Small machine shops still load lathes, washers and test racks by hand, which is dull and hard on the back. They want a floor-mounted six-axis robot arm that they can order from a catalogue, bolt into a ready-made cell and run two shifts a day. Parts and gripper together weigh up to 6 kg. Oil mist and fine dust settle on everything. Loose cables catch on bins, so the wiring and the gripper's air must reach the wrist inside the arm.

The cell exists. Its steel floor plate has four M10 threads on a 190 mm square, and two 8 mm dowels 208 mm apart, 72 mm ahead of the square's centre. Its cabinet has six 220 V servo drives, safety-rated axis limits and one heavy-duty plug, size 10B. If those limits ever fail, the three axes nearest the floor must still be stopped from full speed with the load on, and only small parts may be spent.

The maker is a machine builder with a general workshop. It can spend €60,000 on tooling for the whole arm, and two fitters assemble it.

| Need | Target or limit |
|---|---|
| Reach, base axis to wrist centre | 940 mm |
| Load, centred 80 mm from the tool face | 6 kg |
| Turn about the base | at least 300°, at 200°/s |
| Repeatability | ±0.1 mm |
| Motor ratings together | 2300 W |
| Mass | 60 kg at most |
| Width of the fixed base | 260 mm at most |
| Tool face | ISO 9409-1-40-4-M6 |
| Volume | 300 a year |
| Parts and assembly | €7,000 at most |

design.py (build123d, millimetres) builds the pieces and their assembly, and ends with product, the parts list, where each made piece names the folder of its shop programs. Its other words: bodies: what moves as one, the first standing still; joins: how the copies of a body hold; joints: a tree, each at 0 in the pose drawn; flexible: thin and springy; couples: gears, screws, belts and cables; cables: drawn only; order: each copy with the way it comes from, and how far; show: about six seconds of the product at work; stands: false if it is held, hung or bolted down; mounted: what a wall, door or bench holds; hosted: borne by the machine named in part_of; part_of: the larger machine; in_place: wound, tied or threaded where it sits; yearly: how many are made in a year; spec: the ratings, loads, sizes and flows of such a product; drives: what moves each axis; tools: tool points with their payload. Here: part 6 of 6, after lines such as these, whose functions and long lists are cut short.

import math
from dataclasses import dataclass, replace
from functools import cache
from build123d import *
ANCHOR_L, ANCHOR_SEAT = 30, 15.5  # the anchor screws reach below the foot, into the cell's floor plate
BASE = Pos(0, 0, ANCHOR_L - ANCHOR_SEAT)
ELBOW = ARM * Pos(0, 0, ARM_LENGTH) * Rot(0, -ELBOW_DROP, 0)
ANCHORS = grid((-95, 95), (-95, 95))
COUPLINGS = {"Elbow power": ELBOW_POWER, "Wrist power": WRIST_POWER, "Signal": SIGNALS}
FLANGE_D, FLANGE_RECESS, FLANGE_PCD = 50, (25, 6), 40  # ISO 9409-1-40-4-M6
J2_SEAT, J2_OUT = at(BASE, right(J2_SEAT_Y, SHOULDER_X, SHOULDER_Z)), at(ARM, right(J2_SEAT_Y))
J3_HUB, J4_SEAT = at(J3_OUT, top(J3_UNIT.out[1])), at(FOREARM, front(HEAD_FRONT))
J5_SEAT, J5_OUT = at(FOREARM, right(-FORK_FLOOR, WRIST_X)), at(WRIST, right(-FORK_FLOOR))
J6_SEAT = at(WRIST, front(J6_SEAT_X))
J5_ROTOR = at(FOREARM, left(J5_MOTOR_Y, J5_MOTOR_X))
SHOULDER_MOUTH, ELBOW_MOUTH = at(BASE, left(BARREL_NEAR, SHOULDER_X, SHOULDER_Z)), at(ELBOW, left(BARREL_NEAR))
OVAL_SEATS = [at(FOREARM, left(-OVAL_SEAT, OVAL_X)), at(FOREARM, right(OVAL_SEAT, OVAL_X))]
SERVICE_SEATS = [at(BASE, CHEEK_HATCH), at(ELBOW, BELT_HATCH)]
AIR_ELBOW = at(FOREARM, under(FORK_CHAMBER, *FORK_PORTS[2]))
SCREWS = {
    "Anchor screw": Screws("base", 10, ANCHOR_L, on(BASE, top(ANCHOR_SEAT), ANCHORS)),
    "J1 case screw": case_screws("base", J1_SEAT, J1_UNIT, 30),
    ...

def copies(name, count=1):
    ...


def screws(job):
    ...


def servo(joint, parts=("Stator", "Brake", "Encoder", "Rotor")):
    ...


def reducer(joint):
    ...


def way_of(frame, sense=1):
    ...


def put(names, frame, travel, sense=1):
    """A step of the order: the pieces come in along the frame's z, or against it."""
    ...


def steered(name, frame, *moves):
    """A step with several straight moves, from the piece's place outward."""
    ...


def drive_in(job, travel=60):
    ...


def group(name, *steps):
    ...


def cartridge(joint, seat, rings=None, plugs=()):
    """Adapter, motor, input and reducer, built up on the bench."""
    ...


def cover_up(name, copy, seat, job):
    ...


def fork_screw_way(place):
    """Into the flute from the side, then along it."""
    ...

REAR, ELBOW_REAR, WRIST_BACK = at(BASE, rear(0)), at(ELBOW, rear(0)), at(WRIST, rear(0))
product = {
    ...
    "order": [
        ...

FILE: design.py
        group("junction", {"put": ["Junction bracket-1"]}, put([f"{name} socket-1" for name in COUPLINGS], ELBOW_REAR, 20, -1), put("Air union-2", ELBOW_REAR, 30), put("Union nut-2", ELBOW_REAR, 30, -1)),
        steered("@junction", ELBOW, (4, 0, 0), (0, 0, -2), (110, 0, 0)), drive_in("Junction screw", 80), put([f"{name} plug-1" for name in COUPLINGS], ELBOW_REAR, 90),
        put("Collar-1", J4_SEAT, 40), drive_in("Collar screw"), put("J4 cable tube-1", J4_SEAT, 100), drive_in("J4 tube screw"), put("Dowel-4", J4_SEAT, 20),
        put("Forearm tube-1", J4_SEAT, 30), drive_in("Forearm screw", 10), put("Cable clamp-1", J4_SEAT, 30),
        cartridge("J6", J6_SEAT),
        group("stub", {"put": ["J5 stub-1"]}, put(["Bearing outer ring-1", "Bearing inner ring-1"], J5_SEAT, 20, -1)),
        group("wrist", {"put": ["Wrist fork-1"]}, {"put": ["Air elbow-1"], "path": [way_of(AIR_ELBOW, 6), way_of(J5_SEAT, 90)]}, drive_in("Port plug"), put("Dowel-5", J4_SEAT, 20, -1),
              put("Wrist body-1", J6_SEAT, 130), put(reducer("J5"), J5_ROTOR, 60), drive_in("J5 case screw"), drive_in("J5 output screw", 110),
              put("@stub", J5_SEAT, 50), drive_in("Stub screw"),
              put("@J6 drive", J6_SEAT, 130), drive_in("J6 case screw"), drive_in("Nose plug"), put("Dowel-6", J6_SEAT, 20), put("Tool flange-1", J6_SEAT, 20), drive_in("Flange screw"),
              put("J5 motor plate-1", J5_ROTOR, 40), drive_in("J5 plate screw"), put(servo("J5"), J5_SEAT, 140), drive_in("J5 motor screw", 110),
              put("Small pulley-1", J5_ROTOR, 30), drive_in("J5 shaft screw"), put("J5 belt-1", J5_ROTOR, 30), put("J5 pulley-1", J5_ROTOR, 30), drive_in("J5 pulley screw"),  # the plate slides to tighten the belt
              put("Lead sleeve-1", J5_SEAT, 30), {"put": ["Stub tie-1"], "in_place": "tied"}, put("Fork clip-1", J5_SEAT, 40), drive_in("Fork clip screw")),
        put("@wrist", J4_SEAT, 30), *[{"put": [name], "path": fork_screw_way(place)} for name, place in zip(screws("Fork screw"), SCREWS["Fork screw"].places)],  # tightened square, with a short bit in a torque wrench
        put(copies("Harness clip", 2), J2_SEAT, 60), drive_in("Clip screw"), put("Earth lug-2", J2_SEAT, 40), put("Earth washer-2", J2_SEAT, 40), drive_in("Arm earth screw"),
        put("Wrist gasket-1", WRIST_BACK, 8), put("Wrist cover-1", WRIST_BACK, 8), drive_in("Wrist cover screw", 5),
        *cover_up("Oval", 1, OVAL_SEATS[0], "Left cover screw"), *cover_up("Oval", 2, OVAL_SEATS[1], "Right cover screw"),
        *cover_up("Service", 1, SERVICE_SEATS[0], "Turret cover screw"), *cover_up("Service", 2, SERVICE_SEATS[1], "Belt cover screw"), *cover_up("Rear", 1, ELBOW_REAR, "Rear cover screw"),

        put("Elbow gasket-1", ELBOW_MOUTH, 30), put("Elbow cap-1", ELBOW_MOUTH, 30), drive_in("Elbow cap screw"),
        *cover_up("Arm", 1, J2_SEAT, "Arm cover screw"),
        put("Shoulder gasket-1", SHOULDER_MOUTH, 30), put("Shoulder cap-1", SHOULDER_MOUTH, 30), drive_in("Shoulder cap screw"),
        group("connector plate", {"put": ["Connector plate-1"]}, put(copies("Board post", 4), REAR, 20), put(["Socket-1", *copies("Socket lever", 2)], REAR, 30), drive_in("Socket screw"), put("Air union-1", REAR, 30), put("Union nut-1", REAR, 20, -1),
              put("Earth lug-1", REAR, 20, -1), put("Earth washer-1", REAR, 20, -1), drive_in("Earth screw"), put("Battery board-1", REAR, 20, -1), drive_in("Board screw")),
        put("Connector gasket-1", REAR, 20), put("@connector plate", REAR, 50), drive_in("Connector plate screw"),
        put("Bottom plate-1", BASE, 20, -1), drive_in("Bottom plate screw"),
        *[{"put": [name], "path": [[0, 0, ANCHOR_L + 5], [x, y, 0]]} for name, (x, y) in zip(screws("Anchor screw"), ANCHORS)], put(["Plug hood-1", *copies("Plug gland", 2)], REAR, 40),
    ],
    "show": [
        {"move": {"J2": 28, "J3": -14, "J5": -14}, "seconds": 0.9},
        {"move": {"J2": -20, "J3": -35, "J5": 55, "J6": 90}, "seconds": 0.9},
        {"move": {"J1": 100, "J4": 90, "J5": -20}, "seconds": 1.3},
        {"move": {"J2": 25, "J3": -20, "J4": 0, "J5": -5, "J6": -180}, "seconds": 1.1},
        {"move": {"J1": -75, "J2": -15, "J3": -60, "J4": -90, "J5": -100, "J6": 180}, "seconds": 1.6},
        {"move": {"J1": 0, "J2": 0, "J3": 0, "J4": 0, "J5": 0, "J6": 0}, "seconds": 1.2},
    ],
    "stands": False,
    "mounted": ["Base-1", *screws("Anchor screw")],
    "part_of": "robot cell with a steel floor plate",
    "spec": {"grams": 53000, "volts": 220, "watts": 2300, "mates": [["Tool flange-1", f"PCD {FLANGE_PCD}"]]},
}
